**Kick-off: vertical take-off surveillance drone**

Technical colleges and volunteer search clubs want to film flooded land and search areas where there is no runway. They need a small fixed-wing drone that takes off and lands vertically, then cruises on its wing. Their workshops have a bench, hand tools and simple machines, so damaged parts must be replaceable one by one. We plan 30 aircraft a year.

**Flight**
- Cruise for 20 minutes at 18 m/s, plus two minutes of hover.
- Carry a 0.3 kg payload, including the clubs' camera: a 32 mm cube with its lens, 85 g, four M3 threads on a 20 mm square. It must see the ground ahead.
- Take-off mass at most 4.5 kg.
- Hover thrust at least 1.5 times the weight.
- Withstand 3 g in turns, gusts and landings.
- Fly in drizzle.

**Ground**
- The clubs own a padded landing cradle. It supports the belly and the wings within 300 mm of the centre line. The clear space around it is 1.7 m across and 1.5 m fore and aft.
- Packed for the road, no item may exceed 1.2 × 0.7 m in plan.
- Rigging the wings may take one hand tool, and no connection may be left to memory.
- Batteries are changed without tools. The clubs use 22.2 V, 6 Ah packs of 110 × 50 × 75 mm and 870 g.
- Students stand nearby, so the aircraft needs an arming control on the outside and a remote motor cut.

**Money**
Aim for a factory cost of 3,500 euros each, electronics included. Tooling made only for this product may cost 3,000 euros in total.

Processes and suppliers are open. Tell me early which of these targets are hard to prove on paper.

## Design

**1. Loads before layout**

Hard to prove on paper are endurance, full thrust, pitch stability, drizzle, and the strength of printed and bonded parts.

My working mass is 3.5 kg. Printed nylon shells may bring it to about 3.99 kg, so I size at the 4.5 kg limit.
- Hover: 4.5 × 9.81 / 4 = 11 N per rotor. I design each rotor mount for 20 N.
- Wing at 3 g: 4.5 × 9.81 × 3 = 132 N.
- Battery at 3 g: 0.87 × 9.81 × 3 = 26 N.

**2. Four lifting rotors, one pusher, no tail**

A tail-sitter would need 66 N from its cruise drive and would turn the camera away from the ground in hover. Tilting rotors would add pivots and servos to the lift path. I use four fixed lift rotors on two booms and a separate pusher.

A tail behind the rear discs doesn't fit. The discs end 666 mm behind the rotor centre, and the 1.5 m space leaves 84 mm. So the aircraft is a swept flying wing with winglets and two elevons. Its area is about 0.40 m². At 18 m/s and 4.5 kg it needs a lift coefficient of 44.1 / (0.5 × 1.225 × 18² × 0.40) = 0.56.

I left out legs, trusting the landing cradle; the check below asks for them.

**3. Rotors as large as the wing allows**

The lift propellers are 381 mm across, 950 mm apart fore and aft and 650 mm across. Propellers of 254 mm would need 1.5 times the ideal hover power. At 432 mm the rear discs would reach under the trailing edge. The chosen discs clear the pusher's disc by 325 − 190.5 − 89 = 45.5 mm sideways.

At 11 N the ideal power is 69 W per rotor. With 60% efficiency at about 4,530 rpm, torque is 115 / 475 = 0.24 N m. The rear rotors carry 51.5% of the weight and need 0.25, all that the motors are rated for. So the direct-drive 4006 outrunners must stay cool in a two-minute hover test at 4.5 kg, or give way to larger ones. Their own paired ball bearings take the thrust. Torque grows with thrust, so the peak of 0.4 N m gives 11 × 0.4 / 0.24 = 18 N each, to be tested.

The pusher is a 2810 outrunner with a 178 mm propeller. Cruise is estimated at 9 A, or 200 W. If 45% becomes thrust power, it overcomes 5 N of drag at 18 m/s. About 140 W at the shaft and 13,000 rpm means 0.10 N m, against 0.12 rated.

**4. Carbon tubes carry the bending**

Each boom is a 20 × 18 mm carbon tube. The moment at the front saddle is 20 N × 491 mm = 9.8 N m. At the lead slot about 190 mm³ of section modulus remains, so stress stays below 52 N/mm².

Equal thrust presses the boom up into the front saddle. With only the front rotor pulling, the rear clamp holds 20 × 491 / 73 = 135 N. Printed PETG clamps close on the saddles through brass sleeves, while a rubber strip squeezed 0.4 mm holds the tube. The clamp screws' preload rests on brass, not on plastic. A 3 mm dowel fixes the boom's angle.

The motor mounts are milled 6061 with a slit sleeve that grips 30 mm of tube, a key and two pinch screws. Nylon would creep under that pinch.

**5. Wings that come off at the body**

A 16 × 14 mm and a 10 × 8 mm carbon tube pass through the body. About two thirds of the lift acts outside the roots: 44 N per side at 220 mm is 9.7 N m. On the larger tube alone, 9,700 / 166 = 58 N/mm².

A 6 mm carbon pin stands 235 mm ahead of the rear tube and stops the wing from rocking. With only the front rotor pulling, it takes up to 20 × 545 / 165 = 66 N, reckoned about the larger tube. One M3 screw holds each wing. Motor and servo plugs sit in the root faces and mate as the wing slides home.

**6. Shells without moulds**

Moulded carbon laminate would be lighter. But body, wings and winglets need ten or more mould halves, and 3,000 euros leaves at most 300 each. I choose laser-sintered PA12 with its ribs, ledges and sockets printed in. Skins are 1.0 mm on the body and 0.85 mm on the wings. The body splits in two and each wing in two panels plus a winglet, so no piece is over 380 mm long. Closed spaces need holes to let the powder out.

**7. Elevons**

Each elevon turns on a 3 mm carbon rod in six brass bushes, from 40° up to 25° down. With a hinge coefficient of 0.2, the moment at 18 m/s is 0.2 × 198 Pa × 0.0195 m² × 0.064 m = 0.05 N m. The geared wing servo gives 0.15 rated and 0.45 peak. Its arm and the horn are both 20 mm, so the ratio is 1:1. The 0.05 mm play at each of two pins gives 0.1 / 20, about 0.3°, before bush and gear play.

**8. A heavy battery far forward**

The pack sits 127.5 mm ahead of the rotor centre to balance the swept wings and the tail motor. It stands between a plywood wall and an aluminium angle, both padded, with two straps. The balance point is estimated 14 mm behind the rotor centre, which leaves the front pair 461 / 950 = 48.5% of the weight.

The camera hangs in rubber grommets on a bent bracket and looks 60° below the horizon. With the whole 0.3 kg there at 3 g, the bracket sees 8.8 N × 32 mm / 13.5 mm³ = 21 N/mm², against a yield of about 190 for 5052-H32.

**9. Current, cooling and water**

Peak current is 4 × 16 + 20 = 84 A for the motors, through a 90 A battery plug and an arming plug of the same rating in the right shoulder. The battery plug carries up to 2 A more for the electronics. Both margins are slim, so the peak must be measured and, if need be, limited by the autopilot. The arming plug breaks the supply to all five controllers, because the arming button and the remote cut only block the motor commands, and a failed controller could still start a rotor beside a student. The electronics are fed ahead of it, so the autopilot runs before the motors have power. At 3 g the plug's 8 g pull with only 0.24 N on its contacts. A power board feeds five 40 A controllers by plugs. Four controllers stand in the air that enters at the battery hatch. A 40 mm fan blows on the fifth and on the video transmitter.

Hatch ledges are gutters with drains, and each body section drains at the keel. Motor leads run inside the booms, and their plugs stand in the boom slots, clear of the cut carbon. Each servo lead runs inside the wing as far as the servo's pocket. Under the skin it could snag, and a torn lead costs an elevon in flight. About 70 mm of slack lies in the wing, so that the servo lifts out with its plug on.

**Making, at 30 a year**
- Shells, hatches, elevons, servo covers: sintered PA12; the root's tube sleeves, the body's pin seats and the dowel holes reamed.
- Boom clamps: printed PETG, standing on end so the beads run round the boom.
- Motor mounts: milled 6061, anodised.
- Motor and propeller plates: laser-cut 6061.
- Camera bracket and stop angle: laser-cut and bent 5052.
- Firewall and horns: routed phenolic laminate.
- Trays, decks and cradle walls: laser-cut plywood; pads: laser-cut foam.
- Power board: four-layer FR4, varnished.
- Bought: carbon tubes, motors, propellers, servos, electronics, plugs, fasteners.

**Assembly**
1. Set the nose's inserts; fit window, probe, button, arming socket and root sockets.
2. Slide the battery cradle in from the seam; add camera, front stop and power board through the hatch.
3. Bond on the tail section; fit the avionics tray, pusher, fan deck and autopilot deck.
4. Bond the wing panels together on the joiner tubes; draw the servo lead through with a wire; fit elevon, servo and winglet.
5. Set root plugs and incidence pin with the wing on the body, so they cure in line.
6. Key the mounts on the booms, feed the motor plugs through, and clamp the booms.
7. Connect a battery, set the arming plug, test the motor cut and take both out; only then fit the propellers and close the avionics hatch.
8. Load the battery, check balance and close its hatch. The arming plug goes in last, at the take-off place.

For service, the avionics hatch has two screws and every controller unplugs.

**Check against the brief**
- Mass, 4.5 kg: to be weighed with the changes still to be made. The estimate is 3.5 to 3.99 kg, or up to 4.18 kg with the full payload, which leaves 0.32 kg for them.
- Payload, 0.3 kg: partly missed. The bracket is strong enough for all of it, but only camera and transmitter, 109 g, have mounts. A plate for the other 191 g must be added, its place worked out with the balance. The camera sees the ground ahead, as asked.
- Endurance: to be tested. 20 min × 9 A + 2 min × 20 A = 3.7 Ah of 6 at 3.5 kg; a heavier aircraft takes more, and so does the drag of the legs, with which the pusher's torque must be checked again.
- Thrust, 1.5 times weight: to be tested. 72 N expected is 2.1 times at 3.5 kg and 1.6 times at 4.5 kg.
- 3 g: tubes pass by calculation in flight, with 58 N/mm², or 3 × 52 = 156 at the edge of a boom's hole, against some 300 for roll-wrapped carbon; tubes in a landing on the legs, nylon shells, boom clamps, legs, and bonded and screwed joints to be tested.
- Drizzle: to be tested. The motors are unsealed, and the arming plug stands in the rain, so its new pattern must be a sealed one.
- Clear space: met, 1.49 m across of 1.7 and 1.33 m long of 1.5.
- Landing cradle: missed. The aircraft fits it at rest, but the boom clamps begin only 6 mm outside the supported width, and without legs every landing must hit it. A near miss would tip it onto running propellers, so the booms must get legs and it must land on level ground, clear of the cradle, whose edge would catch a leg. The legs must stand between the discs and pass outside the cradle at rest; their length has to be worked out, and they add mass and drag.
- Packing: met. The largest item is a wing with its boom, 1.01 × 0.63 m against 1.2 × 0.7, propellers turned across the boom.
- Rigging: met, one hex key and keyed plugs, fixed in the root faces. At service, though, the identical plugs of motors, controllers and autopilot can be swapped, so each must be marked with its socket.
- Battery: met, with straps, a plug and a thumb screw.
- Arming and remote cut: provided, to be tested. Button and remote cut block the motor commands. The arming plug, rated 90 A against the peak of 84 A, breaks the supply to all five controllers from outside. It goes in last and comes out first, about 310 mm from the nearest disc. But its bridged poles also fit the battery's own plug and would short the pack, with only the 120 A fuse to stop it. So the arming plug and its socket must be of another pattern, rated at least 90 A, that can't enter the battery's plug. While it is in, a failed controller could still start a rotor, and the remote cut could not stop it, so students must stand clear from then on. The clubs have still to be asked whether that will do; if not, the remote cut must also open a contactor in the supply.
- Cost and tooling: not costed. Printed shells, flat sheet parts and stock tubes save tooling, but large sintered shells are dear apiece. Quotes must show whether 3,500 euros each and 3,000 for tooling can be kept.
- Parts replaceable one by one: partly missed. Winglets, booms and motors unscrew, but the body halves are bonded together, and so are each wing's two panels. Screws must replace both bonds, their number and seats still to be worked out, and the motor leads, bonded in at both ends, must part between the panels at keyed plugs. With a new body half, the incidence pins must be bonded in afresh.

Cruise pitch stability also needs a flight test, because a tailless wing tolerates little error in balance.

The model below and the assembly steps above don't have five changes yet. The legs, the payload plate, the screwed joints, the other pattern of arming plug and the plug marks must all be in before release, and the 3 g and flight tests must be made with them, because most of them change strength and balance.

design.py (build123d, millimetres) builds the pieces and their assembly, and ends with product, the parts list, where each made piece names the folder of its shop programs. Its other words: bodies: what moves as one, the first standing still; joins: how the copies of a body hold; joints: a tree, each at 0 in the pose drawn; loops: pins that close a linkage; cables: drawn only; order: each copy with the way it comes from, and how far; show: about six seconds of the product at work; in_place: wound, tied or threaded where it sits; yearly: how many are made in a year; spec: the ratings, loads, sizes and flows of such a product; turn: leaves its place by turning; drives: what moves each axis; tools: tool points with their payload; balances: it walks, flies, swims or balances. Part 1 of 4:

FILE: design.py
"""VTOL flying wing: blended body, swept wing with winglets, two booms with four lift rotors, one pusher, two elevons."""
import math
from collections import namedtuple
from functools import cache

from build123d import *


# ---- Axes: x forward, y to the left wing, the belly on z = 0
ROTOR_X, BOOM_Y, BOOM_Z = 475, 325, 98
TAIL_X, PUSHER_Z = -326, 118
ROTOR_ANGLES = {"front right": 88, "rear right": 55, "rear left": 15, "front left": 2}
PUSHER_ANGLE = 40
ELEVON_UP, ELEVON_DOWN = 40, 25

# ---- Lines of the airframe
# A half section is sqrt(u) (1 - u)^power times a Bezier curve of five weights, u running from nose to tail.
WING_TOP, WING_BOTTOM = (1, (18, 24, 17, 10, 6)), (1, (10, 9.5, 8.5, 10, 7))  # reflexed, 11% thick
BODY_TOP, BODY_BOTTOM = (0.5, (130, 150, 160, 95, 130)), (0.5, (155, 195, 250, 185, 95))
WING_Z, TRAILING_EDGE = 122, 1.2
ROOT_Y, KINK_Y, TIP_Y = 135, 300, 635
# Rows: y, nose x, tail x, nose and tail above WING_Z, height over the chord, depth under it, share of the body's section
ROOT_ROW = (ROOT_Y, 123, -233, 0, 0, 26, 13, 0)
KINK_ROW = (KINK_Y, 22, -254, 0, 0, 21, 10, 0)
TIP_ROW = (TIP_Y, -140, -310, -3, 3, 12, 6, 0)  # 2 degrees of washout
BODY_ROWS = [
    (0, 283, -352, -36, -4, 70, 100, 1),
    (15, 279, -349, -35, -4, 68, 99, 1),
    (30, 267, -339, -32, -3, 63, 97, 0.95),
    (45, 245, -322, -27, -2, 56, 94, 0.85),
    (60, 215, -305, -20, -1, 48, 88, 0.7),
    (75, 183, -288, -11, 0, 39, 77, 0.55),
    (90, 158, -271, -4, 0, 32, 56, 0.38),
    (105, 143, -253, -1, 0, 29, 31, 0.2),
    (120, 132, -239, 0, 0, 27, 17, 0.06),
    ROOT_ROW,
]
WINGLET_FOOT, WINGLET_BEND, WINGLET_ANGLE, WINGLET_FIN = 32, 26, 74, 180
WINGLET_KNEE_X, WINGLET_NOSE_X, WINGLET_TAIL_X, WINGLET_HALF = -158, -232, -312, 3.2

BODY_WALL, WING_WALL = 1.0, 0.85
END_RIB, RIB, PLAY, GRIP, LEAD_IN = 1.5, 1, 0.15, 0.04, 0.5
SEAM_X, BULKHEAD, COLLAR, COLLAR_WALL = -30, 1.2, 8, 2.5
PASSAGE_Z, PASSAGE = 79, (70, 58)  # oval opening in the bulkheads
INSERT_D, INSERT_L, BOSS_D, M3_CLEAR = 4, 5, 9, 3.4  # M3 heat-set inserts
# Joiner tubes: x, z, outside, bore, half length
JOINERS = [(-70, 126.5, 16, 14, 400), (-140, 124.5, 10, 8, 440)]
REAM_PLAY, LAND, LAND_WALL = 0.05, 20, 2  # the sleeves are reamed on both sides of the root
POCKET_SPARE, JOINER_PAD = 3, 4  # the pockets are deeper than the tubes, and a foam pad takes up the float
SIDE_PLATE_Y = 100
INCIDENCE_AT, INCIDENCE_PIN, INCIDENCE_SEAT = (95, 126), (6, 30), 6.4  # bonded into the wing while that is on the body
KINK_SLOTS, SPIGOT, SPIGOT_WALL, SPIGOT_PLAY = [(-57, 0), (-129, -83)], 8, 1.2, 0.1  # the outer panel's spigots enter these slots
TAB_X, TAB_Z, TAB, ROOT_SCREW_Y, ROOT_SEAT_Z = -105, 124, (16, 16, 8), 126, 131  # wing root tab
TONGUE_X, TONGUE_Z, TONGUE, TIP_SCREW_Y, TIP_SEAT_Z = -216, 124, (36, 18, 7), 644, 118  # winglet tongue
TAB_POST, TONGUE_BLOCK = 4, 8
MID_RIB_Y, OUTER_RIBS_Y = 217, (440, 565)
LEAD_X, LEAD_Z, LEAD_HOLE, LEAD_SLOT = -156, 122.5, 9, (10, 5.5)  # the servo lead's way, wide enough for its plug
ROOT_SLOT = (-22, 12)  # to reach the leads behind the root ribs
DRAINS_X, DRAIN, LIMBER = (10, -36), 3, (8, 5)  # drains at the lowest point of each section, and gaps under the floor webs
AERIAL_FOOT, AERIAL_LEAN, AERIAL_D, AERIAL_L = (14, -288, 128), 30, 6, 23

# ---- Keyed plugs and sockets: section, depth of engagement, length of the socket and of the plug's grip
Connector = namedtuple("Connector", "wide high depth socket plug")
MR30, XT30, XT90 = Connector(12, 5, 5, 11, 8), Connector(10.2, 5.2, 5, 9, 7), Connector(22, 11, 10, 16, 12)
COAX, SERVO_PLUG = Connector(7, 7, 5, 11, 8), Connector(7.8, 4, 4, 0, 4)
POCKET_WALL = 1.2
ROOT_PLUGS = {"front": (46, 128), "rear": (26, 128), "servo": (LEAD_X, LEAD_Z)}  # x and z; they mate as the wing slides home
COAX_AT = (66, 128)  # on the right root only

# ---- Hatches: the half outline as (x, y), then the seat's front and rear end as (x, z)
BATTERY_HATCH, BATTERY_SEAT = [(208, 20), (185, 36), (130, 52), (-18, 52)], ((208, 123), (-18, 144))
AVIONICS_HATCH, AVIONICS_SEAT = [(-42, 48), (-150, 48), (-205, 40)], ((-42, 146), (-205, 131))
HATCH_CORNER, HATCH_GAP, LEDGE, HATCH_RISE = 12, 0.4, 6, 2.4  # the battery hatch rises to the front by this angle
HATCH_TONGUE, INLET, INLET_RISE, BAFFLE, BAFFLE_GAP = (20, 4, 2), (22, 4), 15, (1, 30), 5
BATTERY_HATCH_SCREWS, AVIONICS_HATCH_SCREWS, SCREW_FLOOR = [-12], [-48, -199], 3
THUMB_SCREW, THUMB_COLLAR, THUMB_HEAD, THUMB_FLOOR = 30, (6, 5), (12, 2.5), 25.5  # the battery hatch opens without a tool
HATCH_DRAFT, GRIP_X, GRIP_TAB = 5, -123, (26, 2.5, 9)  # of the avionics hatch
# A lip makes a gutter of each ledge. Its drains: place on the seat, lean outward from plumb, length
LIP, GUTTER_FRONT, BATTERY_DRAIN, AVIONICS_DRAIN = (1, 3), 198, ((202, 19), 70, 56), ((-199, 35), 0, 5)
VENTS_X, VENT = (-160, -168, -176, -184), (4, 44)  # nothing live lies under them
GPS_X, GPS_RISE, GPS = -82, 11, (36, 36, 9)  # upright under the avionics hatch, 135 from the battery

# ---- Elevon and its drive, in the hinge's frame: x forward, y outward along the hinge
NOTCH_Y, HINGE_X, END_GAP, ROOT_RAKE = (327, 629), (-182, -257), 2, 9
HINGE_ROD, COVE_GAP, COVE_LIP, KNUCKLE_Y, KNUCKLE_W = 3, 0.7, 4.5, 150, 6
HINGE_ROD_FROM, HINGE_ROD_L = -8.2, 325
HINGE_BUSH, BUSH_SEAT, BUSH_DEEP = (4, 3.04, 4), 4.2, 4.5  # bonded in with the rod through them, so that they stand in line
HORN_Y, HORN_R, HORN_T, HORN_FOOT, HORN_DEPTH = 190, 20, 1.5, (-26, -4), 1
SERVO_X, SERVO_Z, SERVO_CASE, SERVO_AXIS, SERVO_NECK = 66, 1.5, (30, 10, 30), 7, 4
SERVO_LUG, SERVO_LUG_T, SERVO_SHAFT, ARM_T = 3.5, 2, 5, 1.6
COVER_X, COVER_Y, COVER_SEAT, COVER_RIM = (29, 87), (146, 204), (7, 10.5), 5
PIN_D, PIN_HOLE, CLEVIS, CLEVIS_SLOT, CLEVIS_THREAD, PUSHROD = 1.5, 1.55, (16, 4), 7, 6.5, (2, 45)
# The red servo lead runs inside the wing; its slack lies in a loop inboard of the servo: x, and y of its two runs
LEAD_OUT, LEAD_SLACK, WING_DRAINS = (50, 134), (-122, 466, 453), [(-160, 352), (-164, 463)]

# ---- Booms
BOOM_D, BOOM_BORE, BOOM_SLOT_X, BOOM_SLOT = 20, 18, -46.5, (30, 7)  # bore and slot
BOOM_PLUG_PITCH, BOOM_SOCKET_Z = 13.5, 111  # the motors' plugs stand in the slot, so no lead touches its edge or hangs outside
CLAMPS_X, CLAMP_L, CLAMP_W, CLAMP_TOP, CLAMP_BOTTOM, CLAMP_CORNER = (-16, -89), 34, 38, 4, 14, 6
CLAMP_SCREW_Y, CLAMP_SEAT = 15, 11
SADDLE_L, SADDLE_RIB, SADDLE_HOLE = 28, 2, 14
POWDER_X, POWDER_HOLE = -120, 8  # lets the powder out from between the ribs over the saddles
LINER, LINER_ARC, LINER_SQUEEZE = (12, 2), 130, 0.4  # the clamp closes on its saddle, and this rubber strip presses the boom
DOWEL, DOWEL_Z, KEY, KEY_X = (3, 10), 105.5, (2.5, 6), -38  # they clock the boom on the wing and the mounts on the boom
# Motor mount: origin on the rotor's axis, x away from the boom
SLEEVE_D, SLEEVE_FROM, SLEEVE_TO, BOOM_END, WIRE_BORE, WIRE_BORE_TO, SLIT = 26, -63, -28, -33, 14, -17, 1
LUG_Y, LUG_H, LUG_TO, LUG_FILLET, LUG_CORNER, RELIEF_R, MOUTH_CHAMFER = 20.5, 11, -34.5, 6.5, 2, 3.5, 1.5
PINCH_X, PINCH_Y, PINCH_SEAT, SPOT_FACE = (-57, -42), -16, 5, 6
FRAME_Z, FRAME_R, FRAME_NECK, FRAME_TIP_X, FRAME_TIP_R, FRAME_FILLET = (1, 8), 23, -26, 26.5, 5.5, 4
FRAME_WINDOW_R, FRAME_SLOT, FRAME_SLOT_X = 19, 10, -22
PLATE_T, PLATE_SCREWS = 2, [(FRAME_TIP_X, 0), (-21, 11), (-21, -11)]
PLATE_LEADS_R, PLATE_GAP, BUSH_HOLE, BUSH_BORE, BUSH_FLANGE = 15.5, 4, 6, 4.8, (6.8, 1)

# ---- Motors and propellers
Motor = namedtuple("Motor", "d h base stator stack shaft stud seat circle deep bearing magnets prop_holes")
LIFT = Motor(46.4, 21, 40, 40, 6, 4, 5, 18, 25, 4, (4, 9, 4), 22, 12)  # four M3 on a 25 circle, propeller 2 x M3 at 12
PUSH = Motor(34, 24.5, 29.2, 28, 10, 5, 18, 13, 19, 3.5, (4, 9, 4), 14, 0)  # four M3 on a 19 circle, M5 left-hand shaft
Propeller = namedtuple("Propeller", "d pitch hub thick bore holes cone width")
LIFT_PROP, PUSH_PROP = Propeller(381, 127, 22, 6, 4, 12, 4, 1), Propeller(178, 102, 13, 8, 5, 0, 0, 1.05)
# Blade: radius and chord in parts of the tip radius, share of the pitch angle
BLADE = [(0.04, 0.06, 0.1), (0.12, 0.1, 0.3), (0.21, 0.16, 0.65), (0.31, 0.19, 0.9), (0.44, 0.178, 1), (0.58, 0.15, 1), (0.72, 0.118, 1), (0.84, 0.087, 1), (0.93, 0.055, 1), (1, 0.016, 1)]
PROP_PLATE_D, DRIVE_WASHER = 20, (13, 5.1, 4)
SPINNER_D, SPINNER_TIP, SPINNER_L, SPINNER_BARREL, SPINNER_THREAD, SPINNER_ROUND = 12, 5, 26, 8, 8, 2
TOMMY_Z, TOMMY_D = 15, 2.5
FIREWALL, FIREWALL_T, FIREWALL_SCREW_Y, FIREWALL_AIR_R, FIREWALL_AIR_D, FIREWALL_BORE = (28, 17), 3, 22, 12, 5.2, 7.5
TAIL_OPENING, TAIL_WALL = (16, 14.5), 2

# ---- Inside the body
PLY, TRAY_Z = 3, 44
TRAY = [(204, 20), (182, 36), (-14, 36)]
BRACKET_SCREWS, FLOOR_WEB_X = (193.5, 12), 132
SIDE_Y, SIDE_X, SIDE_H, SIDE_TABS_X, SIDE_TAB = 28, (61.5, 182), 57, (82, 132), 20
BATTERY, BATTERY_X, BATTERY_PAD, STRAPS_X, STRAP = (110, 50, 75), 127.5, 2, (106, 158), (16, 1.2)
STOP_H, STOP_TAB, STOP_PAD, STOP_PAD_Z, STOP_FOOT = 30, 14, (22, 32), 17, 14.5  # the battery stands between a plywood wall and an angle
ESC, ESC_X, ESC_ZS = (48, 24, 9), 100, (62, 89)
UNIT_Z, TELEMETRY, AIRSPEED = 82, (164, -1, (28, 40, 10)), (164, 1, (20, 24, 10))  # taped to the cradle's sides: x, side, sizes
WINDOW_X, CAMERA_TILT, GLASS, GLASS_DEPTH = 255, 30, (20, 2), 2.5
LENS, LENS_DEPTH, CAMERA, CAMERA_SCREWS = (22, 16), 8, 32, 20
BRACKET_X, BRACKET_W, BRACKET_T, BRACKET_R, BRACKET_PAST = (185, 203), 36, 1.5, 2, 16
GROMMET_HOLE, GROMMET_BORE, GROMMET_D, GROMMET_F, SLEEVE_RIM = 6, 4, 9, 1.5, (7.5, 0.5)
# Pitot-static probe in the left shoulder, its static holes 55 ahead of the leading edge
PITOT_AT, PITOT, PITOT_BASE, PITOT_NIPPLE, PITOT_PITCH, STATIC_BACK = (118, 112, 122), (4, 102), (6, 22), (2, 8), 3.4, 24
BUTTON_AT, BUTTON, BUTTON_PANEL, BUTTON_PITCH = (40, 72), (12, 14), 3, 0.75
ARMING_PLUG_AT, ARMING_DEEP = (40, -72), 3  # its mating face lies this deep under the skin
BOARD_X, BOARD, BOARD_T, BOARD_HOLES, BOARD_STANDOFF = 24, 72, 1.6, 61, 8  # twice the 30.5 flight-stack pattern
# Sockets of the power board, from its middle
BATTERY_SOCKET, BRIDGE_SOCKET, PUSH_SOCKET, LIFT_SOCKETS = (29, 0), (0, 0), (-18, 0), {"front": (18, 21), "rear": (28, 21)}
XT90_PINS, XT30_PINS = (11, 3.8), (5, 1.8)  # pitch and hole
RAIL_SOCKETS = {"5 V": (-32, -18), "12 V": (-18, 32), "left servo": (-31.5, 21.5), "right servo": (-31.5, 12.5)}
# Avionics stack: transmitter and pusher's controller on the tray, a fan that blows down on both, and the autopilot on top
BAY_Z, STACK_X, STANDOFFS, PUSH_ESC_Y = 50, -91, (15, 20), -18
VIDEO, VIDEO_Y, VIDEO_HOLES, VIDEO_FINS, VIDEO_AERIAL_X = (36, 36, 10), 16, 30.5, (3, 1.8, 4), -22
FAN, FAN_HOLES, FAN_BORE, FAN_HUB = (40, 10), 32, 37.4, 21
AUTOPILOT, AUTOPILOT_X, AUTOPILOT_PAD, RECEIVER = (40, 54, 17), -103, 3, (18, 26, 6)
GUIDE_AT, GUIDE_LEAN, GUIDE_DEEP, WHIP = (-190, 40, 100), 45, 32, (2, 36)  # the receiver's two aerials stand at right angles in these tubes
# The autopilot's plugs: JST-GH of four and six poles, and CLIK-Mate for the supply. Its sockets: face (1 front, -1 rear), y, row, plug
PLUGS, PLUG_DEPTH = {"Signal plug": (7, 6.25, 4), "Data plug": (7, 8.75, 4), "Supply plug": (7, 14, 4.5)}, 3
Port = namedtuple("Port", "face y row plug", defaults=["Signal plug"])
PORTS = {"front left": Port(1, 21, 1), "rear left": Port(1, 21, 0), "front right": Port(1, -21, 1), "rear right": Port(1, -21, 0),
         "button": Port(1, 10.5, 1), "airspeed": Port(1, 10.5, 0), "telemetry": Port(1, -9, 1, "Data plug"), "5 V": Port(1, -6, 0, "Supply plug"),
         "left servo": Port(-1, 21, 1), "right servo": Port(-1, -21, 1), "gps": Port(-1, 8, 1, "Data plug"), "receiver": Port(-1, -8, 1),
         "video": Port(-1, 16, 0), "pusher": Port(-1, -16, 0)}
PORT_ROWS = (4.5, 12.5)

GROMMET_L = BRACKET_T + 2 * GROMMET_F
BOARD_Z = TRAY_Z + PLY + BOARD_STANDOFF
FAN_DECK_Z = BAY_Z + PLY + STANDOFFS[0]
DECK_Z = FAN_DECK_Z + PLY + STANDOFFS[1]
AUTOPILOT_Z = DECK_Z + PLY + AUTOPILOT_PAD
BATTERY_Z = TRAY_Z + PLY + BATTERY_PAD
STOPS_X = [BATTERY_X + end * (BATTERY[0] / 2 + BATTERY_PAD) for end in (-1, 1)]
SADDLE_Z = BOOM_Z + CLAMP_TOP
ARM_LEAN = (ELEVON_UP + ELEVON_DOWN) / 2  # arm and horn lean forward by half their travel
UP, DOWN = (Align.CENTER, Align.CENTER, Align.MIN), (Align.CENTER, Align.CENTER, Align.MAX)
FAR = 400


# ================================================================ lines
def ordinate(shape, u):
    power, weights = shape
    return math.sqrt(u) * (1 - u) ** power * sum(w * math.comb(4, k) * u**k * (1 - u) ** (4 - k) for k, w in enumerate(weights))


@cache
def fullest(shape):
    return max(ordinate(shape, k / 200) for k in range(201))


def height(row, u, side):
    """The upper (1) or lower (-1) surface above WING_Z, at u of the row's chord."""
    nose, tail, over, under, share = row[3:8]
    wing, body, size = (WING_TOP, BODY_TOP, over) if side > 0 else (WING_BOTTOM, BODY_BOTTOM, under)
    half = size * ((1 - share) * ordinate(wing, u) / fullest(wing) + share * ordinate(body, u) / fullest(body))
    return nose + (tail - nose) * u + side * (half + u * TRAILING_EDGE / 2)


def between(a, b, t):
    return tuple(p + (q - p) * t for p, q in zip(a, b))


def skin_z(x, y, side):
    """The height of the skin over a point of the plan."""
    rows = [*BODY_ROWS, KINK_ROW, TIP_ROW]
    a, b = next((a, b) for a, b in zip(rows, rows[1:]) if abs(y) <= b[0])
    row = between(a, b, (abs(y) - a[0]) / (b[0] - a[0]))
    return WING_Z + height(row, (row[1] - x) / (row[1] - row[2]), side)


def camber_z(x, y):
    return (skin_z(x, y, 1) + skin_z(x, y, -1)) / 2


def thickness(x, y):
    return skin_z(x, y, 1) - skin_z(x, y, -1)


def spaced(turn, blunt=0):
    """Stations along a chord, close at the nose and again toward the tail, the more so if that is blunt."""
    sweep = (0.85 + 0.13 * blunt) * math.pi
    return (1 - math.cos(sweep * turn)) / (1 - math.cos(sweep))


def surface(row, turn):
    """A point of a row's section; turn runs from -1 (tail, below) over the nose to 1. A winglet's row ends in its rise and lean."""
    u = spaced(turn, math.sqrt(row[7]))
    rise, lean = row[8:] or (0, 0)
    h = height(row, u, 1 if turn > 0 else -1)
    return Vector(row[1] + (row[2] - row[1]) * u, row[0] - h * math.sin(math.radians(lean)), WING_Z + rise + h * math.cos(math.radians(lean)))


def sections(rows, wall=0.0, first=0.0, last=1.0):
    """The rows' outlines or, with a wall, those of the room inside, from turn first to turn last."""
    outlines = []
    for k, row in enumerate(rows):
        before, after = rows[max(k - 1, 0)], rows[min(k + 1, len(rows) - 1)]
        lean = math.radians(row[9] if row[8:] else 0)
        end = last + (0.02 * row[7] if wall else 0)
        halves = []
        for side in (-1, 1):
            halves.append([])
            for turn in (side * (first + (end - first) * n / 14) for n in range(15)):
                point = surface(row, turn)
                if wall:
                    along = surface(row, turn + 0.002) - surface(row, turn - 0.002)
                    inward = along.cross(Vector(0, math.cos(lean), math.sin(lean))).normalized()
                    normal = along.cross(surface(after, turn) - surface(before, turn)).normalized()
                    point += inward * (wall / abs(normal.dot(inward)))
                halves[-1].append(point)
        below, above = halves[0][::-1], halves[1]
        curves = [below, above] if first else [below + above[1:]]
        edges = [Edge.make_spline(points, parameters=list(range(len(points)))) for points in curves]
        if not first:  # lower and upper skin part at the leading edge
            edges = [edges[0].trim(a, b) for a, b in ((below[0], below[-1]), (above[0], above[-1]))]
        edges += [Edge.make_line(a[-1], b[0]) for a, b in zip(curves, curves[1:] + curves[:1])]
        outlines.append(Wire(edges))
    return outlines


def lofted(rows, wall=0.0, last=1.0):
    return Solid.make_loft(sections(rows, wall, last=last), ruled=len(rows) == 2)


def winglet_rows(short=0.0):
    """The tip section runs out along the foot, round the bend and up the canted fin."""
    arc = math.radians(WINGLET_ANGLE) * WINGLET_BEND
    length, rows = WINGLET_FOOT + arc + WINGLET_FIN, []
    for s in (0, *(WINGLET_FOOT + arc * k / 5 for k in range(6)), length - short):
        lean = min(max(s - WINGLET_FOOT, 0), arc) / WINGLET_BEND
        fin = max(s - WINGLET_FOOT - arc, 0)
        y = TIP_Y + min(s, WINGLET_FOOT) + WINGLET_BEND * math.sin(lean) + fin * math.cos(lean)
        rise = WINGLET_BEND * (1 - math.cos(lean)) + fin * math.sin(lean)
        out, up = min(s / (WINGLET_FOOT + arc), 1), fin / WINGLET_FIN
        nose = TIP_ROW[1] + (WINGLET_KNEE_X - TIP_ROW[1]) * out + (WINGLET_NOSE_X - WINGLET_KNEE_X) * up
        tail = TIP_ROW[2] + (WINGLET_TAIL_X - TIP_ROW[2]) * s / length
        over, under = between(TIP_ROW[5:7], (WINGLET_HALF, WINGLET_HALF), s / length)
        rows.append((y, nose, tail, TIP_ROW[3] * (1 - up), TIP_ROW[4] * (1 - up), over, under, 0, rise, math.degrees(lean)))
    return rows


def winglet_loft(outlines):
    with BuildPart() as winglet:
        for stretch in (outlines[:2], outlines[1:-1], outlines[-2:]):  # foot, bend and fin
            add(Solid.make_loft(stretch, ruled=len(stretch) == 2))
    return winglet.part


@cache
def body_loft(wall=0.0):
    return lofted([(-row[0], *row[1:]) for row in BODY_ROWS[:0:-1]] + BODY_ROWS, wall, last=0.91 if wall else 1)


# ================================================================ datum planes and patterns
def across(y):
    """The plane of a rib: sketch x and y are the aircraft's x and z, and it faces the right wing."""
    return Plane.XZ.offset(-y)


def seat_plane(seat):
    """A hatch's seat; its origin lies over x = 0."""
    (x0, z0), (x1, z1) = seat
    slope = (z1 - z0) / (x1 - x0)
    return Plane((0, 0, z0 - slope * x0), x_dir=(1, 0, slope), z_dir=(-slope, 0, 1))


def paired(points):
    return [(x, side * y) for x, y in points for side in (1, -1)]


def outline(half, corner, grow=0.0):
    """A symmetric plan from its left half, front to rear, with round corners."""
    with BuildSketch() as plan:
        Polygon(*half, *[(x, -y) for x, y in half[::-1]], align=None)
        fillet(plan.vertices(), corner)
        if grow:
            offset(amount=grow)
    return plan.sketch


def mirrored(place):
    """The place on the other wing, for a piece that is symmetric about its own XZ plane."""
    plane = Plane(place)
    origin, x_dir, z_dir = (Vector(v.X, -v.Y, v.Z) for v in (plane.origin, plane.x_dir, plane.z_dir))
    return Plane(origin, x_dir=x_dir, z_dir=z_dir).location


def both(*places):
    return [*places, *map(mirrored, places)]


def drilled(d, depth):
    """A hole down from z = 0 with a lead-in, as a tool to cut with."""
    with BuildPart() as tool:
        with BuildSketch(Plane.XZ):
            Polygon((0, 0.1), (0, -depth), (d / 2, -depth), (d / 2, -LEAD_IN), (d / 2 + LEAD_IN + 0.1, 0.1), align=None)
        revolve(axis=Axis.Z)
    return tool.part


def shell(skin, room, frame, cuts):
    """A skin that is hollow but for the frame printed inside it, less the cuts."""
    with BuildPart() as hollow:
        add(room)
        add(frame, mode=Mode.SUBTRACT)
    with BuildPart() as piece:
        add(skin)
        add(hollow.part, mode=Mode.SUBTRACT)
        add(cuts, mode=Mode.SUBTRACT)
    return piece.part


def rib_slot(y, rear, front, rim=3.5, grow=0.0):
    """A lightening hole for the rib at y, as a sketch."""
    high = min(thickness(rear, y), thickness(front, y)) - 2 * rim
    ends = [(x, camber_z(x, y)) for x in (rear + high / 2, front - high / 2)]
    with BuildSketch() as slot:
        SlotCenterPoint(between(*ends, 0.5), ends[1], high + 2 * grow)
    return slot.sketch


def on_root(x, z, side=1):
    """A place on the wing's root; its z points outboard."""
    return Plane((x, side * ROOT_Y, z), x_dir=(1, 0, 0), z_dir=(0, side, 0)).location


def pocket(c, grow, length):
    """The room for a bonded plug or socket or, grown by a wall, the boss round it; it reaches both ways from the mating face."""
    with BuildPart() as block:
        Box(c.wide + 2 * (PLAY + grow), c.high + 2 * (PLAY + grow), 2 * length)
    return block.part


def root_pockets(side, places):
    """The bosses behind a root rib, and the pockets through them."""
    with BuildPart() as bosses:
        for c, at in places:
            with Locations(on_root(*at, side)):
                add(pocket(c, POCKET_WALL, c.plug))
    with BuildPart() as pockets:
        for c, at in places:
            with Locations(on_root(*at, side)):
                add(pocket(c, 0, c.socket + 1))
    return bosses.part, pockets.part


def incidence_boss(side):
    """The boss of the incidence pin on both sides of the root, on a web from skin to skin."""
    with BuildPart() as boss:
        with BuildSketch(Plane(on_root(*INCIDENCE_AT, side))):
            Circle(INCIDENCE_PIN[0] / 2 + LAND_WALL)
            Rectangle(SADDLE_RIB, 60)
        extrude(amount=INCIDENCE_PIN[1] / 2 + END_RIB, both=True)
    return boss.part


FLIP = Location((0, 0, 0), (180, 0, 0))
HINGE_ENDS = [Vector(x, y, camber_z(x, y)) for x, y in zip(HINGE_X, NOTCH_Y)]
HINGE_WAY, HINGE_L = (HINGE_ENDS[1] - HINGE_ENDS[0]).normalized(), (HINGE_ENDS[1] - HINGE_ENDS[0]).length
HINGE = Plane(HINGE_ENDS[0], x_dir=HINGE_WAY.cross(Vector(0, 0, 1)), z_dir=HINGE_WAY.cross(Vector(0, 0, 1)).cross(HINGE_WAY)).location
COVER_PLANE = seat_plane(tuple(zip(COVER_X, COVER_SEAT)))
COVER_MID, COVER_SIZE = (sum(COVER_X) / 2, sum(COVER_Y) / 2), (COVER_X[1] - COVER_X[0], COVER_Y[1] - COVER_Y[0])
COVER = HINGE * COVER_PLANE.location * Location(COVER_MID)
COVER_SCREWS = [(a * (COVER_SIZE[0] / 2 - COVER_RIM), b * (COVER_SIZE[1] / 2 - COVER_RIM)) for a in (1, -1) for b in (1, -1)]
COVER_FLOOR = 1.2
SERVO_MID = (SERVO_X + SERVO_AXIS - SERVO_CASE[0] / 2, HORN_Y - SERVO_NECK - SERVO_CASE[2] / 2)
SERVO_SCREWS = [(SERVO_MID[0] + side * (SERVO_CASE[0] / 2 + SERVO_LUG), SERVO_MID[1]) for side in (1, -1)]
WINDOW = Plane((WINDOW_X, 0, skin_z(WINDOW_X, 0, -1)), x_dir=(math.cos(math.radians(CAMERA_TILT)), 0, math.sin(math.radians(CAMERA_TILT))),
               z_dir=(-math.sin(math.radians(CAMERA_TILT)), 0, math.cos(math.radians(CAMERA_TILT)))).location  # z points into the nose
CAMERA_BACK = WINDOW * Location((0, 0, LENS_DEPTH + LENS[1] + CAMERA))
PROBE = Plane(PITOT_AT, x_dir=(0, 0, 1), z_dir=(1, 0, 0)).location
TAIL = Plane((TAIL_X, 0, PUSHER_Z), x_dir=(0, 0, 1), z_dir=(-1, 0, 0)).location
BUTTON_SEAT = Location((*BUTTON_AT, skin_z(*BUTTON_AT, 1) - 4))
ARMING_AT = Location((*ARMING_PLUG_AT, skin_z(*ARMING_PLUG_AT, 1) - ARMING_DEEP))
AERIAL = Location(AERIAL_FOOT, (0, AERIAL_LEAN, 0))
BOARD_POSTS, STACK = ([(x + a * BOARD_HOLES / 2, b * BOARD_HOLES / 2) for a in (1, -1) for b in (1, -1)] for x in (BOARD_X, STACK_X))
TRAY_POSTS = paired([BRACKET_SCREWS]) + BOARD_POSTS
GUIDES = both(Location(GUIDE_AT, (GUIDE_LEAN, 0, 0)))
GPS_AT = seat_plane(AVIONICS_SEAT).location * Location((GPS_X, 0, GPS_RISE))
BOOM_SOCKETS = {name: Location((BOOM_SLOT_X + end * BOOM_PLUG_PITCH / 2, BOOM_Y, BOOM_SOCKET_Z)) * FLIP for name, end in (("front", 1), ("rear", -1))}
# Floors of the hinge bushes' seats, in the hinge's frame; z points to the seat's mouth
WING_BUSHES, ELEVON_BUSHES = ([Location((0, y, 0), (-90 * mouth, 0, 0)) for y, mouth in seats] for seats in (
    ((-BUSH_DEEP, 1), (KNUCKLE_Y + KNUCKLE_W / 2 - BUSH_DEEP, 1), (HINGE_L + BUSH_DEEP, -1)),
    ((END_GAP + BUSH_DEEP, -1), (KNUCKLE_Y + KNUCKLE_W / 2 + BUSH_DEEP, -1), (HINGE_L - END_GAP - BUSH_DEEP, 1))))


def nose_radius(y):
    """Half the wing's thickness on the hinge line, y along it."""
    root, tip = (thickness(p.X, p.Y) / 2 for p in HINGE_ENDS)
    return root + (tip - root) * y / HINGE_L


# ================================================================ body
def hatch_opening(half, screws, grow=0.0):
    """The opening inside a hatch's ledge, which passes round each screw."""
    with BuildSketch() as opening:
        add(outline(half, HATCH_CORNER, grow - LEDGE))
        with Locations(*[(x, 0) for x in screws]):
            Circle(BOSS_D / 2 + 2.5 - grow, mode=Mode.SUBTRACT)
        split(bisect_by=Plane.YZ.offset(GUTTER_FRONT + grow), keep=Keep.BOTTOM)
    return opening.sketch


def gutter_drains(seat, drain, wall=0.0):
    """Two pipes from the low end of a gutter or, with no wall, their bores."""
    at, lean, length = drain
    with BuildPart() as pipes:
        with Locations(*both(seat_plane(seat).location * Location((*at, -LEAD_IN), (lean, 0, 0)))):
            Cylinder(DRAIN / 2 + wall, length + 1 - wall, align=DOWN)
            Sphere(DRAIN / 2 + wall)
    return pipes.part


def coaming(half, seat, screws, drain, draft=0):
    """The wall and ledge round a hatch, with a lug for each screw."""
    with BuildPart() as frame:
        with BuildSketch(seat_plane(seat).offset(-END_RIB)):
            add(outline(half, HATCH_CORNER, BODY_WALL))
        extrude(amount=60, taper=-draft)
        with BuildSketch(seat_plane(seat)):
            with Locations(*[(x, 0) for x in screws]):
                Circle(BOSS_D / 2 + 1)
        extrude(amount=-INSERT_L - 3)
        add(gutter_drains(seat, drain, BODY_WALL))
    return frame.part


def hatchway(half, seat, screws, drain, draft=0):
    """The recess for a hatch, the opening inside its gutter, the drains and the holes for the inserts."""
    with BuildPart() as cuts:
        with BuildSketch(seat_plane(seat)):
            add(outline(half, HATCH_CORNER))
        extrude(amount=60, taper=-draft)
        with BuildSketch(seat_plane(seat)):
            add(hatch_opening(half, screws, LIP[0]))
        extrude(amount=LIP[1], mode=Mode.SUBTRACT)
        with BuildSketch(seat_plane(seat).offset(LIP[1])):
            add(hatch_opening(half, screws))
        extrude(amount=-LIP[1] - END_RIB - 1)
        with Locations(*[seat_plane(seat).location * Location((x, 0)) for x in screws]):
            add(drilled(INSERT_D, INSERT_L + 1.5))
        add(gutter_drains(seat, drain))
    return cuts.part


def floor(z, posts, *more_webs):
    """The posts under a tray, on webs that let water pass along the keel."""
    webs = sorted({x for x, _ in posts}) + list(more_webs)
    with BuildPart() as frame:
        with BuildSketch(Plane.XY.offset(z)):
            with Locations(*[(x, 0) for x in webs]):
                Rectangle(RIB, FAR)
            with Locations(*posts):
                Circle(BOSS_D / 2)
        extrude(amount=-z - 5)
        with Locations(*[(x, 0, skin_z(x, 0, -1)) for x in webs]):
            Box(2 * RIB, LIMBER[0], 2 * LIMBER[1], mode=Mode.SUBTRACT)
    return frame.part


def bulkhead_openings(grow):
    with BuildSketch() as openings:
        with Locations((0, PASSAGE_Z)):
            Ellipse(PASSAGE[0] + grow, PASSAGE[1] + grow)
        with Locations(*[(y, WING_Z + 4) for y in (-SIDE_PLATE_Y, SIDE_PLATE_Y)]):
            Ellipse(18, 14)
    return openings.sketch


def make_nose_section():
    sockets = [(MR30, ROOT_PLUGS["front"]), (MR30, ROOT_PLUGS["rear"])]
    pockets = [root_pockets(1, sockets), root_pockets(-1, [*sockets, (COAX, COAX_AT)])]
    with BuildPart() as skin:
        add(body_loft())
        split(bisect_by=Plane.YZ.offset(SEAM_X), keep=Keep.TOP)
        with BuildSketch(Plane.YZ.offset(SEAM_X)):  # collar that enters the tail section
            with Locations((0, PASSAGE_Z)):
                Ellipse(PASSAGE[0] + COLLAR_WALL, PASSAGE[1] + COLLAR_WALL)
        extrude(amount=-COLLAR)
    with BuildPart() as frame:
        with BuildSketch(Plane.YZ.offset(SEAM_X + BULKHEAD)):  # bulkhead
            Rectangle(FAR, FAR)
        extrude(amount=-FAR)
        with Locations(*[(0, side * (ROOT_Y - END_RIB + 5), WING_Z) for side in (1, -1)]):  # root ribs
            Box(FAR, 10, FAR)
        add([incidence_boss(side) for side in (1, -1)] + [bosses for bosses, _ in pockets])
        add(coaming(BATTERY_HATCH, BATTERY_SEAT, BATTERY_HATCH_SCREWS, BATTERY_DRAIN))
        with Locations(seat_plane(BATTERY_SEAT).location * Location((BATTERY_HATCH[0][0], 0, -END_RIB))):  # socket for the hatch's tongue
            Box(2 * HATCH_TONGUE[1] + 4, HATCH_TONGUE[0] + 4, 20, align=UP)
        add(floor(TRAY_Z, TRAY_POSTS, FLOOR_WEB_X))
        with Locations(WINDOW * Location((0, 0, GLASS_DEPTH + GLASS[1] + 1.5))):
            Cylinder(GLASS[0] / 2 + 2, 20, align=DOWN)
        with Locations(PROBE):
            Cylinder(PITOT_BASE[0] / 2 + END_RIB, PITOT[1], align=UP)
        with Locations(BUTTON_SEAT * Location((0, 0, -BUTTON_PANEL))):
            Cylinder(BUTTON[0] / 2 + 3, 20, align=UP)
        with Locations(ARMING_AT):
            add(pocket(XT90, POCKET_WALL, XT90.socket))
    with BuildPart() as cuts:
        add(hatchway(BATTERY_HATCH, BATTERY_SEAT, BATTERY_HATCH_SCREWS, BATTERY_DRAIN))
        with Locations(seat_plane(BATTERY_SEAT).location * Location((BATTERY_HATCH[0][0], 0))):
            Box(2 * HATCH_TONGUE[1] + 1, HATCH_TONGUE[0] + 1, HATCH_TONGUE[2] + 0.4, align=UP)
        with BuildSketch(Plane.YZ.offset(SEAM_X)):
            add(bulkhead_openings(0))
        extrude(amount=COLLAR + 1, both=True)
        for side in (1, -1):
            with BuildSketch(across(side * ROOT_Y)):
                add(rib_slot(ROOT_Y, *ROOT_SLOT, rim=6))
            extrude(amount=END_RIB + 1, both=True)
            with Locations(on_root(*INCIDENCE_AT, side)):
                add(drilled(INCIDENCE_PIN[0] + REAM_PLAY, INCIDENCE_PIN[1] / 2 + END_RIB + 1))
        add([holes for _, holes in pockets])
        with Locations((DRAINS_X[0], 0, 0)):
            Cylinder(DRAIN / 2, 10)
        with Locations(*[(x, y, TRAY_Z) for x, y in TRAY_POSTS]):
            add(drilled(INSERT_D, INSERT_L + 1.5))
        with Locations(WINDOW * Location((0, 0, GLASS_DEPTH + GLASS[1]))):  # seat and aperture of the camera window
            Cylinder(GLASS[0] / 2 + PLAY, 10, align=DOWN)
            Cylinder(GLASS[0] / 2 - 1.5, 6)
        with Locations(PROBE):
            Cylinder(PITOT_BASE[0] / 2 + PLAY, PITOT[1], align=UP)
        with Locations(BUTTON_SEAT):
            Cylinder(BUTTON[0] / 2 + 1.5, 20, align=UP)
            Cylinder(BUTTON[0] / 2 + PLAY, 10)
        with Locations(ARMING_AT):
            add(pocket(XT90, 0, XT90.socket + 1))
    return shell(skin.part, body_loft(BODY_WALL), frame.part, cuts.part)


def make_tail_section():
    pockets = [root_pockets(side, [(MR30, ROOT_PLUGS["servo"])]) for side in (1, -1)]
    with BuildPart() as skin:
        add(body_loft())
        split(bisect_by=Plane.YZ.offset(SEAM_X), keep=Keep.BOTTOM)
        split(bisect_by=Plane.YZ.offset(TAIL_X), keep=Keep.TOP)
    with BuildPart() as frame:
        with BuildSketch(Plane.YZ.offset(SEAM_X - BULKHEAD)):  # bulkhead
            Rectangle(FAR, FAR)
        extrude(amount=FAR)
        with BuildSketch(Plane.YZ.offset(SEAM_X)):  # socket for the collar
            with Locations((0, PASSAGE_Z)):
                Ellipse(*[half + COLLAR_WALL + PLAY + BULKHEAD for half in PASSAGE])
        extrude(amount=-COLLAR)
        with BuildSketch(Plane.YZ.offset(TAIL_X + TAIL_WALL)):  # end wall that carries the firewall, and its bosses
            Rectangle(FAR, FAR)
        extrude(amount=-30)
        with Locations(*[TAIL * Location((0, side * FIREWALL_SCREW_Y)) for side in (1, -1)]):
            Cylinder(BOSS_D / 2, INSERT_L + 3, align=DOWN)
        add(coaming(AVIONICS_HATCH, AVIONICS_SEAT, AVIONICS_HATCH_SCREWS, AVIONICS_DRAIN, HATCH_DRAFT))
        add([bosses for bosses, _ in pockets])
        with Locations(*GUIDES):
            Cylinder(WHIP[0] / 2 + PLAY + BODY_WALL, 2 * GUIDE_DEEP, align=DOWN)
        for side in (1, -1):
            with Locations((-100, side * (ROOT_Y - END_RIB + 5), WING_Z)):  # root rib
                Box(FAR, 10, FAR)
            with Locations((TAB_X + 3, side * SIDE_PLATE_Y, WING_Z)):  # side plate that carries the sleeves
                Box(92, BULKHEAD, FAR)
            with BuildSketch(across(side * (SIDE_PLATE_Y - 3))):
                for x, z, d, _, _ in JOINERS:
                    with Locations((x, z)):
                        Circle(d / 2 + LAND_WALL)
            extrude(amount=-side * (ROOT_Y - SIDE_PLATE_Y + 3))
            with Locations((TAB_X, side * ROOT_Y, TAB_Z + 0.75)):  # socket for the root tab, and the well of its screw
                Box(TAB[0] + 3.5, 2 * TAB[1] + 4, TAB[2] + 5)
            with Locations((TAB_X, side * ROOT_SCREW_Y, TAB_Z)):
                Cylinder(BOSS_D / 2 + 0.5, 40, align=UP)
        add(floor(BAY_Z, STACK))
    with BuildPart() as cuts:
        add(hatchway(AVIONICS_HATCH, AVIONICS_SEAT, AVIONICS_HATCH_SCREWS, AVIONICS_DRAIN, HATCH_DRAFT))
        add([holes for _, holes in pockets])
        with Locations((DRAINS_X[1], 0, 0)):
            Cylinder(DRAIN / 2, 10)
        with Locations(*GUIDES):
            Cylinder(WHIP[0] / 2 + PLAY, GUIDE_DEEP, align=DOWN)
            with Locations(Location((0, 0, WHIP[0] - GUIDE_DEEP), (0, 90, 0))):  # lets the powder out
                Cylinder(WHIP[0] / 2, 3 * WHIP[0])
        with BuildSketch(Plane.YZ.offset(SEAM_X)):
            add(bulkhead_openings(COLLAR_WALL + PLAY))
        extrude(amount=COLLAR + 1, both=True)
        with Locations(*[(x, y, BAY_Z) for x, y in STACK], *[TAIL * Location((0, side * FIREWALL_SCREW_Y)) for side in (1, -1)]):
            add(drilled(INSERT_D, INSERT_L + 1.5))
        with BuildSketch(Plane(TAIL)):
            Ellipse(TAIL_OPENING[1], TAIL_OPENING[0])
        extrude(amount=TAIL_WALL + 1, both=True)
        for side in (1, -1):
            for x, z, d, _, _ in JOINERS:
                with Locations(on_root(x, z, side)):
                    add(drilled(d + REAM_PLAY, ROOT_Y - SIDE_PLATE_Y + 5))
            with Locations((TAB_X, side * ROOT_Y, TAB_Z)):
                Box(TAB[0] + 2 * PLAY, 2 * TAB[1] + 1, TAB[2] + 2 * PLAY)
            with Locations((TAB_X, side * ROOT_SCREW_Y, ROOT_SEAT_Z)):
                Cylinder(3.25, 40, align=UP)
                Cylinder(M3_CLEAR / 2, ROOT_SEAT_Z - TAB_Z, align=DOWN)
            with Locations(Location((TAB_X, side * SIDE_PLATE_Y, WING_Z), (90, 0, 0))):
                Cylinder(16, 4)
    return shell(skin.part, body_loft(BODY_WALL), frame.part, cuts.part)


def hatch(half, seat, screws, screw_floor, skin, room, frame, cuts, draft=0):
    """A lid cut from the skin: a skirt that stands on the ledge, and a post for each screw."""
    plane = seat_plane(seat)
    with BuildPart() as lid:
        with BuildSketch(plane):
            add(outline(half, HATCH_CORNER, -HATCH_GAP))
        extrude(amount=80, taper=-draft)
        add(skin, mode=Mode.INTERSECT)
    with BuildPart() as hollow:
        with BuildSketch(plane.offset(-1)):
            add(outline(half, HATCH_CORNER, -HATCH_GAP - BODY_WALL))
        extrude(amount=80, taper=-draft)
        with Locations(*[plane.location * Location((x, 0)) for x in screws]):
            Cylinder(BOSS_D / 2 + 0.3, FAR, mode=Mode.SUBTRACT)
        with Locations(*[plane.location * Location((x + math.copysign(LEDGE, x - between(*seat, 0.5)[0]), 0)) for x in screws]):  # ties each post to the skirt
            Box(2 * LEDGE, BOSS_D / 2, FAR, mode=Mode.SUBTRACT)
        add(frame, mode=Mode.SUBTRACT)
        add(room, mode=Mode.INTERSECT)
    with BuildPart() as piece:
        add(lid.part)
        add(hollow.part, mode=Mode.SUBTRACT)
        with Locations(*[plane.location * Location((x, 0, screw_floor)) for x in screws]):
            Cylinder(3.25, 60, align=UP, mode=Mode.SUBTRACT)
            Cylinder(M3_CLEAR / 2, screw_floor + 1, align=DOWN, mode=Mode.SUBTRACT)
        add(cuts, mode=Mode.SUBTRACT)
    return piece.part


def make_battery_hatch():
    plane, front, rear = seat_plane(BATTERY_SEAT), BATTERY_HATCH[0][0], BATTERY_HATCH[-1][0]
    heel = Axis((rear, 0, skin_z(rear, 0, 1)), (0, -1, 0))
    with BuildPart() as baffle:  # behind the inlet; spray runs off it into the gutter
        with Locations(plane.location * Location((front - BAFFLE_GAP, 0, BAFFLE_GAP))):
            Box(*BAFFLE, 40, align=UP)
    with BuildPart() as cuts:
        with BuildSketch(Plane(plane.location * Location((front, 0, INLET_RISE), (0, 90, 0)))):  # cooling air inlet
            SlotOverall(*INLET, rotation=90)
        extrude(amount=BAFFLE_GAP / 2, both=True)
    skin, room = (body_loft(wall).rotate(heel, HATCH_RISE) for wall in (0.0, BODY_WALL))
    with BuildPart() as piece:
        add(hatch(BATTERY_HATCH, BATTERY_SEAT, BATTERY_HATCH_SCREWS, THUMB_FLOOR, skin, room, baffle.part, cuts.part))
        with BuildSketch(Plane(plane.location * Location((front, 0, 0), (90, 0, 0)))):  # tongue, tapered to lead in
            wide, long, thick = HATCH_TONGUE
            Polygon((-1, 0), (long, 0), (long, thick / 2), (0, thick), (-1, thick), align=None)
        extrude(amount=wide / 2, both=True)
    return piece.part


def make_avionics_hatch():
    with BuildPart() as shelf:  # the satellite receiver stands on this, and looks at the sky
        with BuildSketch(Plane(GPS_AT * Location((0, 0, 0), (90, 90, 0)))):
            with Locations((0, -BULKHEAD)):
                Rectangle(GPS[1] + 1 + 2 * RIB, 40, align=(Align.CENTER, Align.MIN))
            Rectangle(GPS[1] + 1, 40, align=(Align.CENTER, Align.MIN), mode=Mode.SUBTRACT)
        extrude(amount=GPS[0] / 2 - 2, both=True)
    with BuildPart() as vents:
        with BuildSketch(seat_plane(AVIONICS_SEAT)):
            with Locations(*[(x, 0) for x in VENTS_X]):
                SlotOverall(VENT[1], VENT[0], rotation=90)
        extrude(amount=60)
    with BuildPart() as piece:
        add(hatch(AVIONICS_HATCH, AVIONICS_SEAT, AVIONICS_HATCH_SCREWS, SCREW_FLOOR, body_loft(), body_loft(BODY_WALL), shelf.part, vents.part, HATCH_DRAFT))
        long, thick, high = GRIP_TAB
        feet = [(x, skin_z(x, 0, 1) - BODY_WALL / 2) for x in (GRIP_X - long / 2, GRIP_X + long / 2)]
        with BuildSketch(Plane.XZ) as tab:  # a fin in the middle, to lift it by
            Polygon(*feet, (GRIP_X + long / 6, feet[1][1] + high), (GRIP_X - long / 2, feet[1][1] + high), align=None)
            fillet(tab.vertices().group_by(Axis.Y)[-1], high / 3)
        extrude(amount=thick / 2, both=True)
    return piece.part


# ================================================================ wing
def spars(start, ends, play):
    """Sleeves for the joiner tubes, each on a shear web."""
    with BuildPart() as frame:
        for (x, z, d, _, _), end in zip(JOINERS, ends):
            with BuildSketch(across(start)):
                with Locations((x, z)):
                    Circle(d / 2 + play + WING_WALL)
                    Rectangle(WING_WALL, 60)
            extrude(amount=start - end)
    return frame.part


def ribs(*places):
    with BuildPart() as frame:
        for y, thick in places:
            with Locations((-100, y, WING_Z)):
                Box(2 * FAR, thick, 100)
    return frame.part


def rib_holes(y, *slots, lead=True):
    with BuildPart() as cuts:
        with BuildSketch(across(y)):
            for slot in slots:
                add(rib_slot(y, *slot))
            if lead:
                with Locations((LEAD_X, LEAD_Z)):
                    Circle(LEAD_HOLE / 2)
        extrude(amount=END_RIB + 0.5, both=True)
    return cuts.part


def kink_slots(grow, start, end):
    """The slots in the ribs where the panels meet, grown all round, between two values of y."""
    with BuildPart() as prisms:
        with BuildSketch(across(start)):
            for slot in KINK_SLOTS:
                add(rib_slot(KINK_Y, *slot, grow=grow))
        extrude(amount=start - end)
    return prisms.part


def inner_wing(connectors):
    """The left inner panel, with pockets for the plugs listed."""
    rows, (bosses, pockets) = [ROOT_ROW, KINK_ROW], root_pockets(1, connectors)
    with BuildPart() as skin:
        add(lofted(rows))
        with BuildSketch(across(ROOT_Y)):  # root tab
            with Locations((TAB_X, TAB_Z)):
                Rectangle(TAB[0], TAB[2])
        extrude(amount=TAB[1])
        chamfer(skin.edges().group_by(Axis.Y)[0], 0.8)
    with BuildPart() as frame:
        add(ribs((ROOT_Y, 2 * END_RIB), (MID_RIB_Y, RIB), (KINK_Y, 2 * END_RIB)))
        add(spars(ROOT_Y, (KINK_Y, KINK_Y), 2 * PLAY))
        for x, z, d, _, _ in JOINERS:  # lands
            with Locations(on_root(x, z)):
                Cylinder(d / 2 + LAND_WALL, LAND, align=UP)
        with Locations((TAB_X, ROOT_Y, TAB_Z)):  # post from skin to skin behind the tab
            Box(TAB[0], 2 * TAB_POST, 100)
        add([bosses, incidence_boss(1), kink_slots(RIB, KINK_Y - SPIGOT, KINK_Y)])
    with BuildPart() as cuts:
        add(rib_holes(ROOT_Y, (*ROOT_SLOT, 6), lead=False))
        add(rib_holes(MID_RIB_Y, (-55, 48), (-129, -83)))
        add([rib_holes(KINK_Y), kink_slots(0, KINK_Y - SPIGOT - 1, KINK_Y + 1), pockets])
        for x, z, d, _, _ in JOINERS:
            with Locations(on_root(x, z) * FLIP):
                add(drilled(d + REAM_PLAY, LAND))
                with Locations((0, 0, -LAND)):  # relieved: the tubes bear again in the outer panel
                    Cylinder(d / 2 + 2 * PLAY, KINK_Y, align=DOWN)
        with Locations(on_root(*INCIDENCE_AT) * FLIP):
            add(drilled(INCIDENCE_SEAT, INCIDENCE_PIN[1] / 2))
        with Locations((TAB_X, ROOT_SCREW_Y, TAB_Z + TAB[2] / 2)):
            add(drilled(INSERT_D, TAB[2] + 1))
    return shell(skin.part, lofted(rows, WING_WALL, last=0.91), frame.part, cuts.part)


def make_left_inner_wing():
    return inner_wing([(MR30, at) for at in ROOT_PLUGS.values()])


def make_right_inner_wing():
    with BuildPart() as boss:  # socket of the telemetry aerial
        with Locations(AERIAL):
            Cylinder(AERIAL_D / 2 + 1.5, 15, align=UP)
        add(mirror(lofted([ROOT_ROW, KINK_ROW], WING_WALL / 2, last=0.91), Plane.XZ, mode=Mode.PRIVATE), mode=Mode.INTERSECT)
    left = inner_wing([*[(MR30, at) for at in ROOT_PLUGS.values()], (COAX, COAX_AT)])
    with BuildPart() as wing:
        mirror(left, Plane.XZ)
        add(boss.part)
        with Locations(AERIAL):
            Cylinder(AERIAL_D / 2 + PLAY, 20, align=UP, mode=Mode.SUBTRACT)
    return wing.part


def hinge_cone(grow, start=-20, end=HINGE_L + 20):
    """The elevon's round nose, grown by a gap, along the hinge."""
    with BuildPart() as cone:
        with Locations(HINGE * Location((0, start, 0), (-90, 0, 0))):
            Cone(nose_radius(start) + grow, nose_radius(end) + grow, end - start, align=UP)
    return cone.part

def notch(grow):
    """All that lies behind the cove between boom and winglet."""
    with BuildPart() as gap:
        add(hinge_cone(COVE_GAP + grow))
        with Locations(HINGE * Location((COVE_LIP + grow - 60, HINGE_L / 2, 0))):
            Box(120, FAR, 60)
        with Locations((-200, sum(NOTCH_Y) / 2, WING_Z)):
            Box(FAR, NOTCH_Y[1] - NOTCH_Y[0] + 4 * grow, 100, mode=Mode.INTERSECT)
    return gap.part


def cover_prism(grow, drop=0.0):
    with BuildPart() as prism:
        with BuildSketch(Plane(COVER).offset(-drop)):
            RectangleRounded(COVER_SIZE[0] + 2 * grow, COVER_SIZE[1] + 2 * grow, COVER_RIM + grow)
        extrude(amount=20)
    return prism.part


def servo_box():
    """Walls from skin to skin round the servo, and webs that tie its two posts to them."""
    with BuildPart() as box:
        with BuildSketch(Plane(COVER)):
            RectangleRounded(COVER_SIZE[0] + 2 * BODY_WALL, COVER_SIZE[1] + 2 * BODY_WALL, COVER_RIM + BODY_WALL)
            RectangleRounded(*COVER_SIZE, COVER_RIM, mode=Mode.SUBTRACT)
        extrude(amount=-30)
        with BuildSketch(Plane(HINGE).offset(SERVO_Z - SERVO_LUG_T / 2)):
            for (x, y), wall in zip(SERVO_SCREWS, COVER_X[::-1]):
                with Locations((x, COVER_MID[1])):
                    Rectangle(BULKHEAD, COVER_SIZE[1] + BODY_WALL)
                with Locations(((x + wall) / 2, y)):
                    Rectangle(abs(wall - x) + 2 * BODY_WALL, SADDLE_RIB)
                with Locations((x, y)):
                    Circle(2.9)
        extrude(amount=-30)
    return box.part
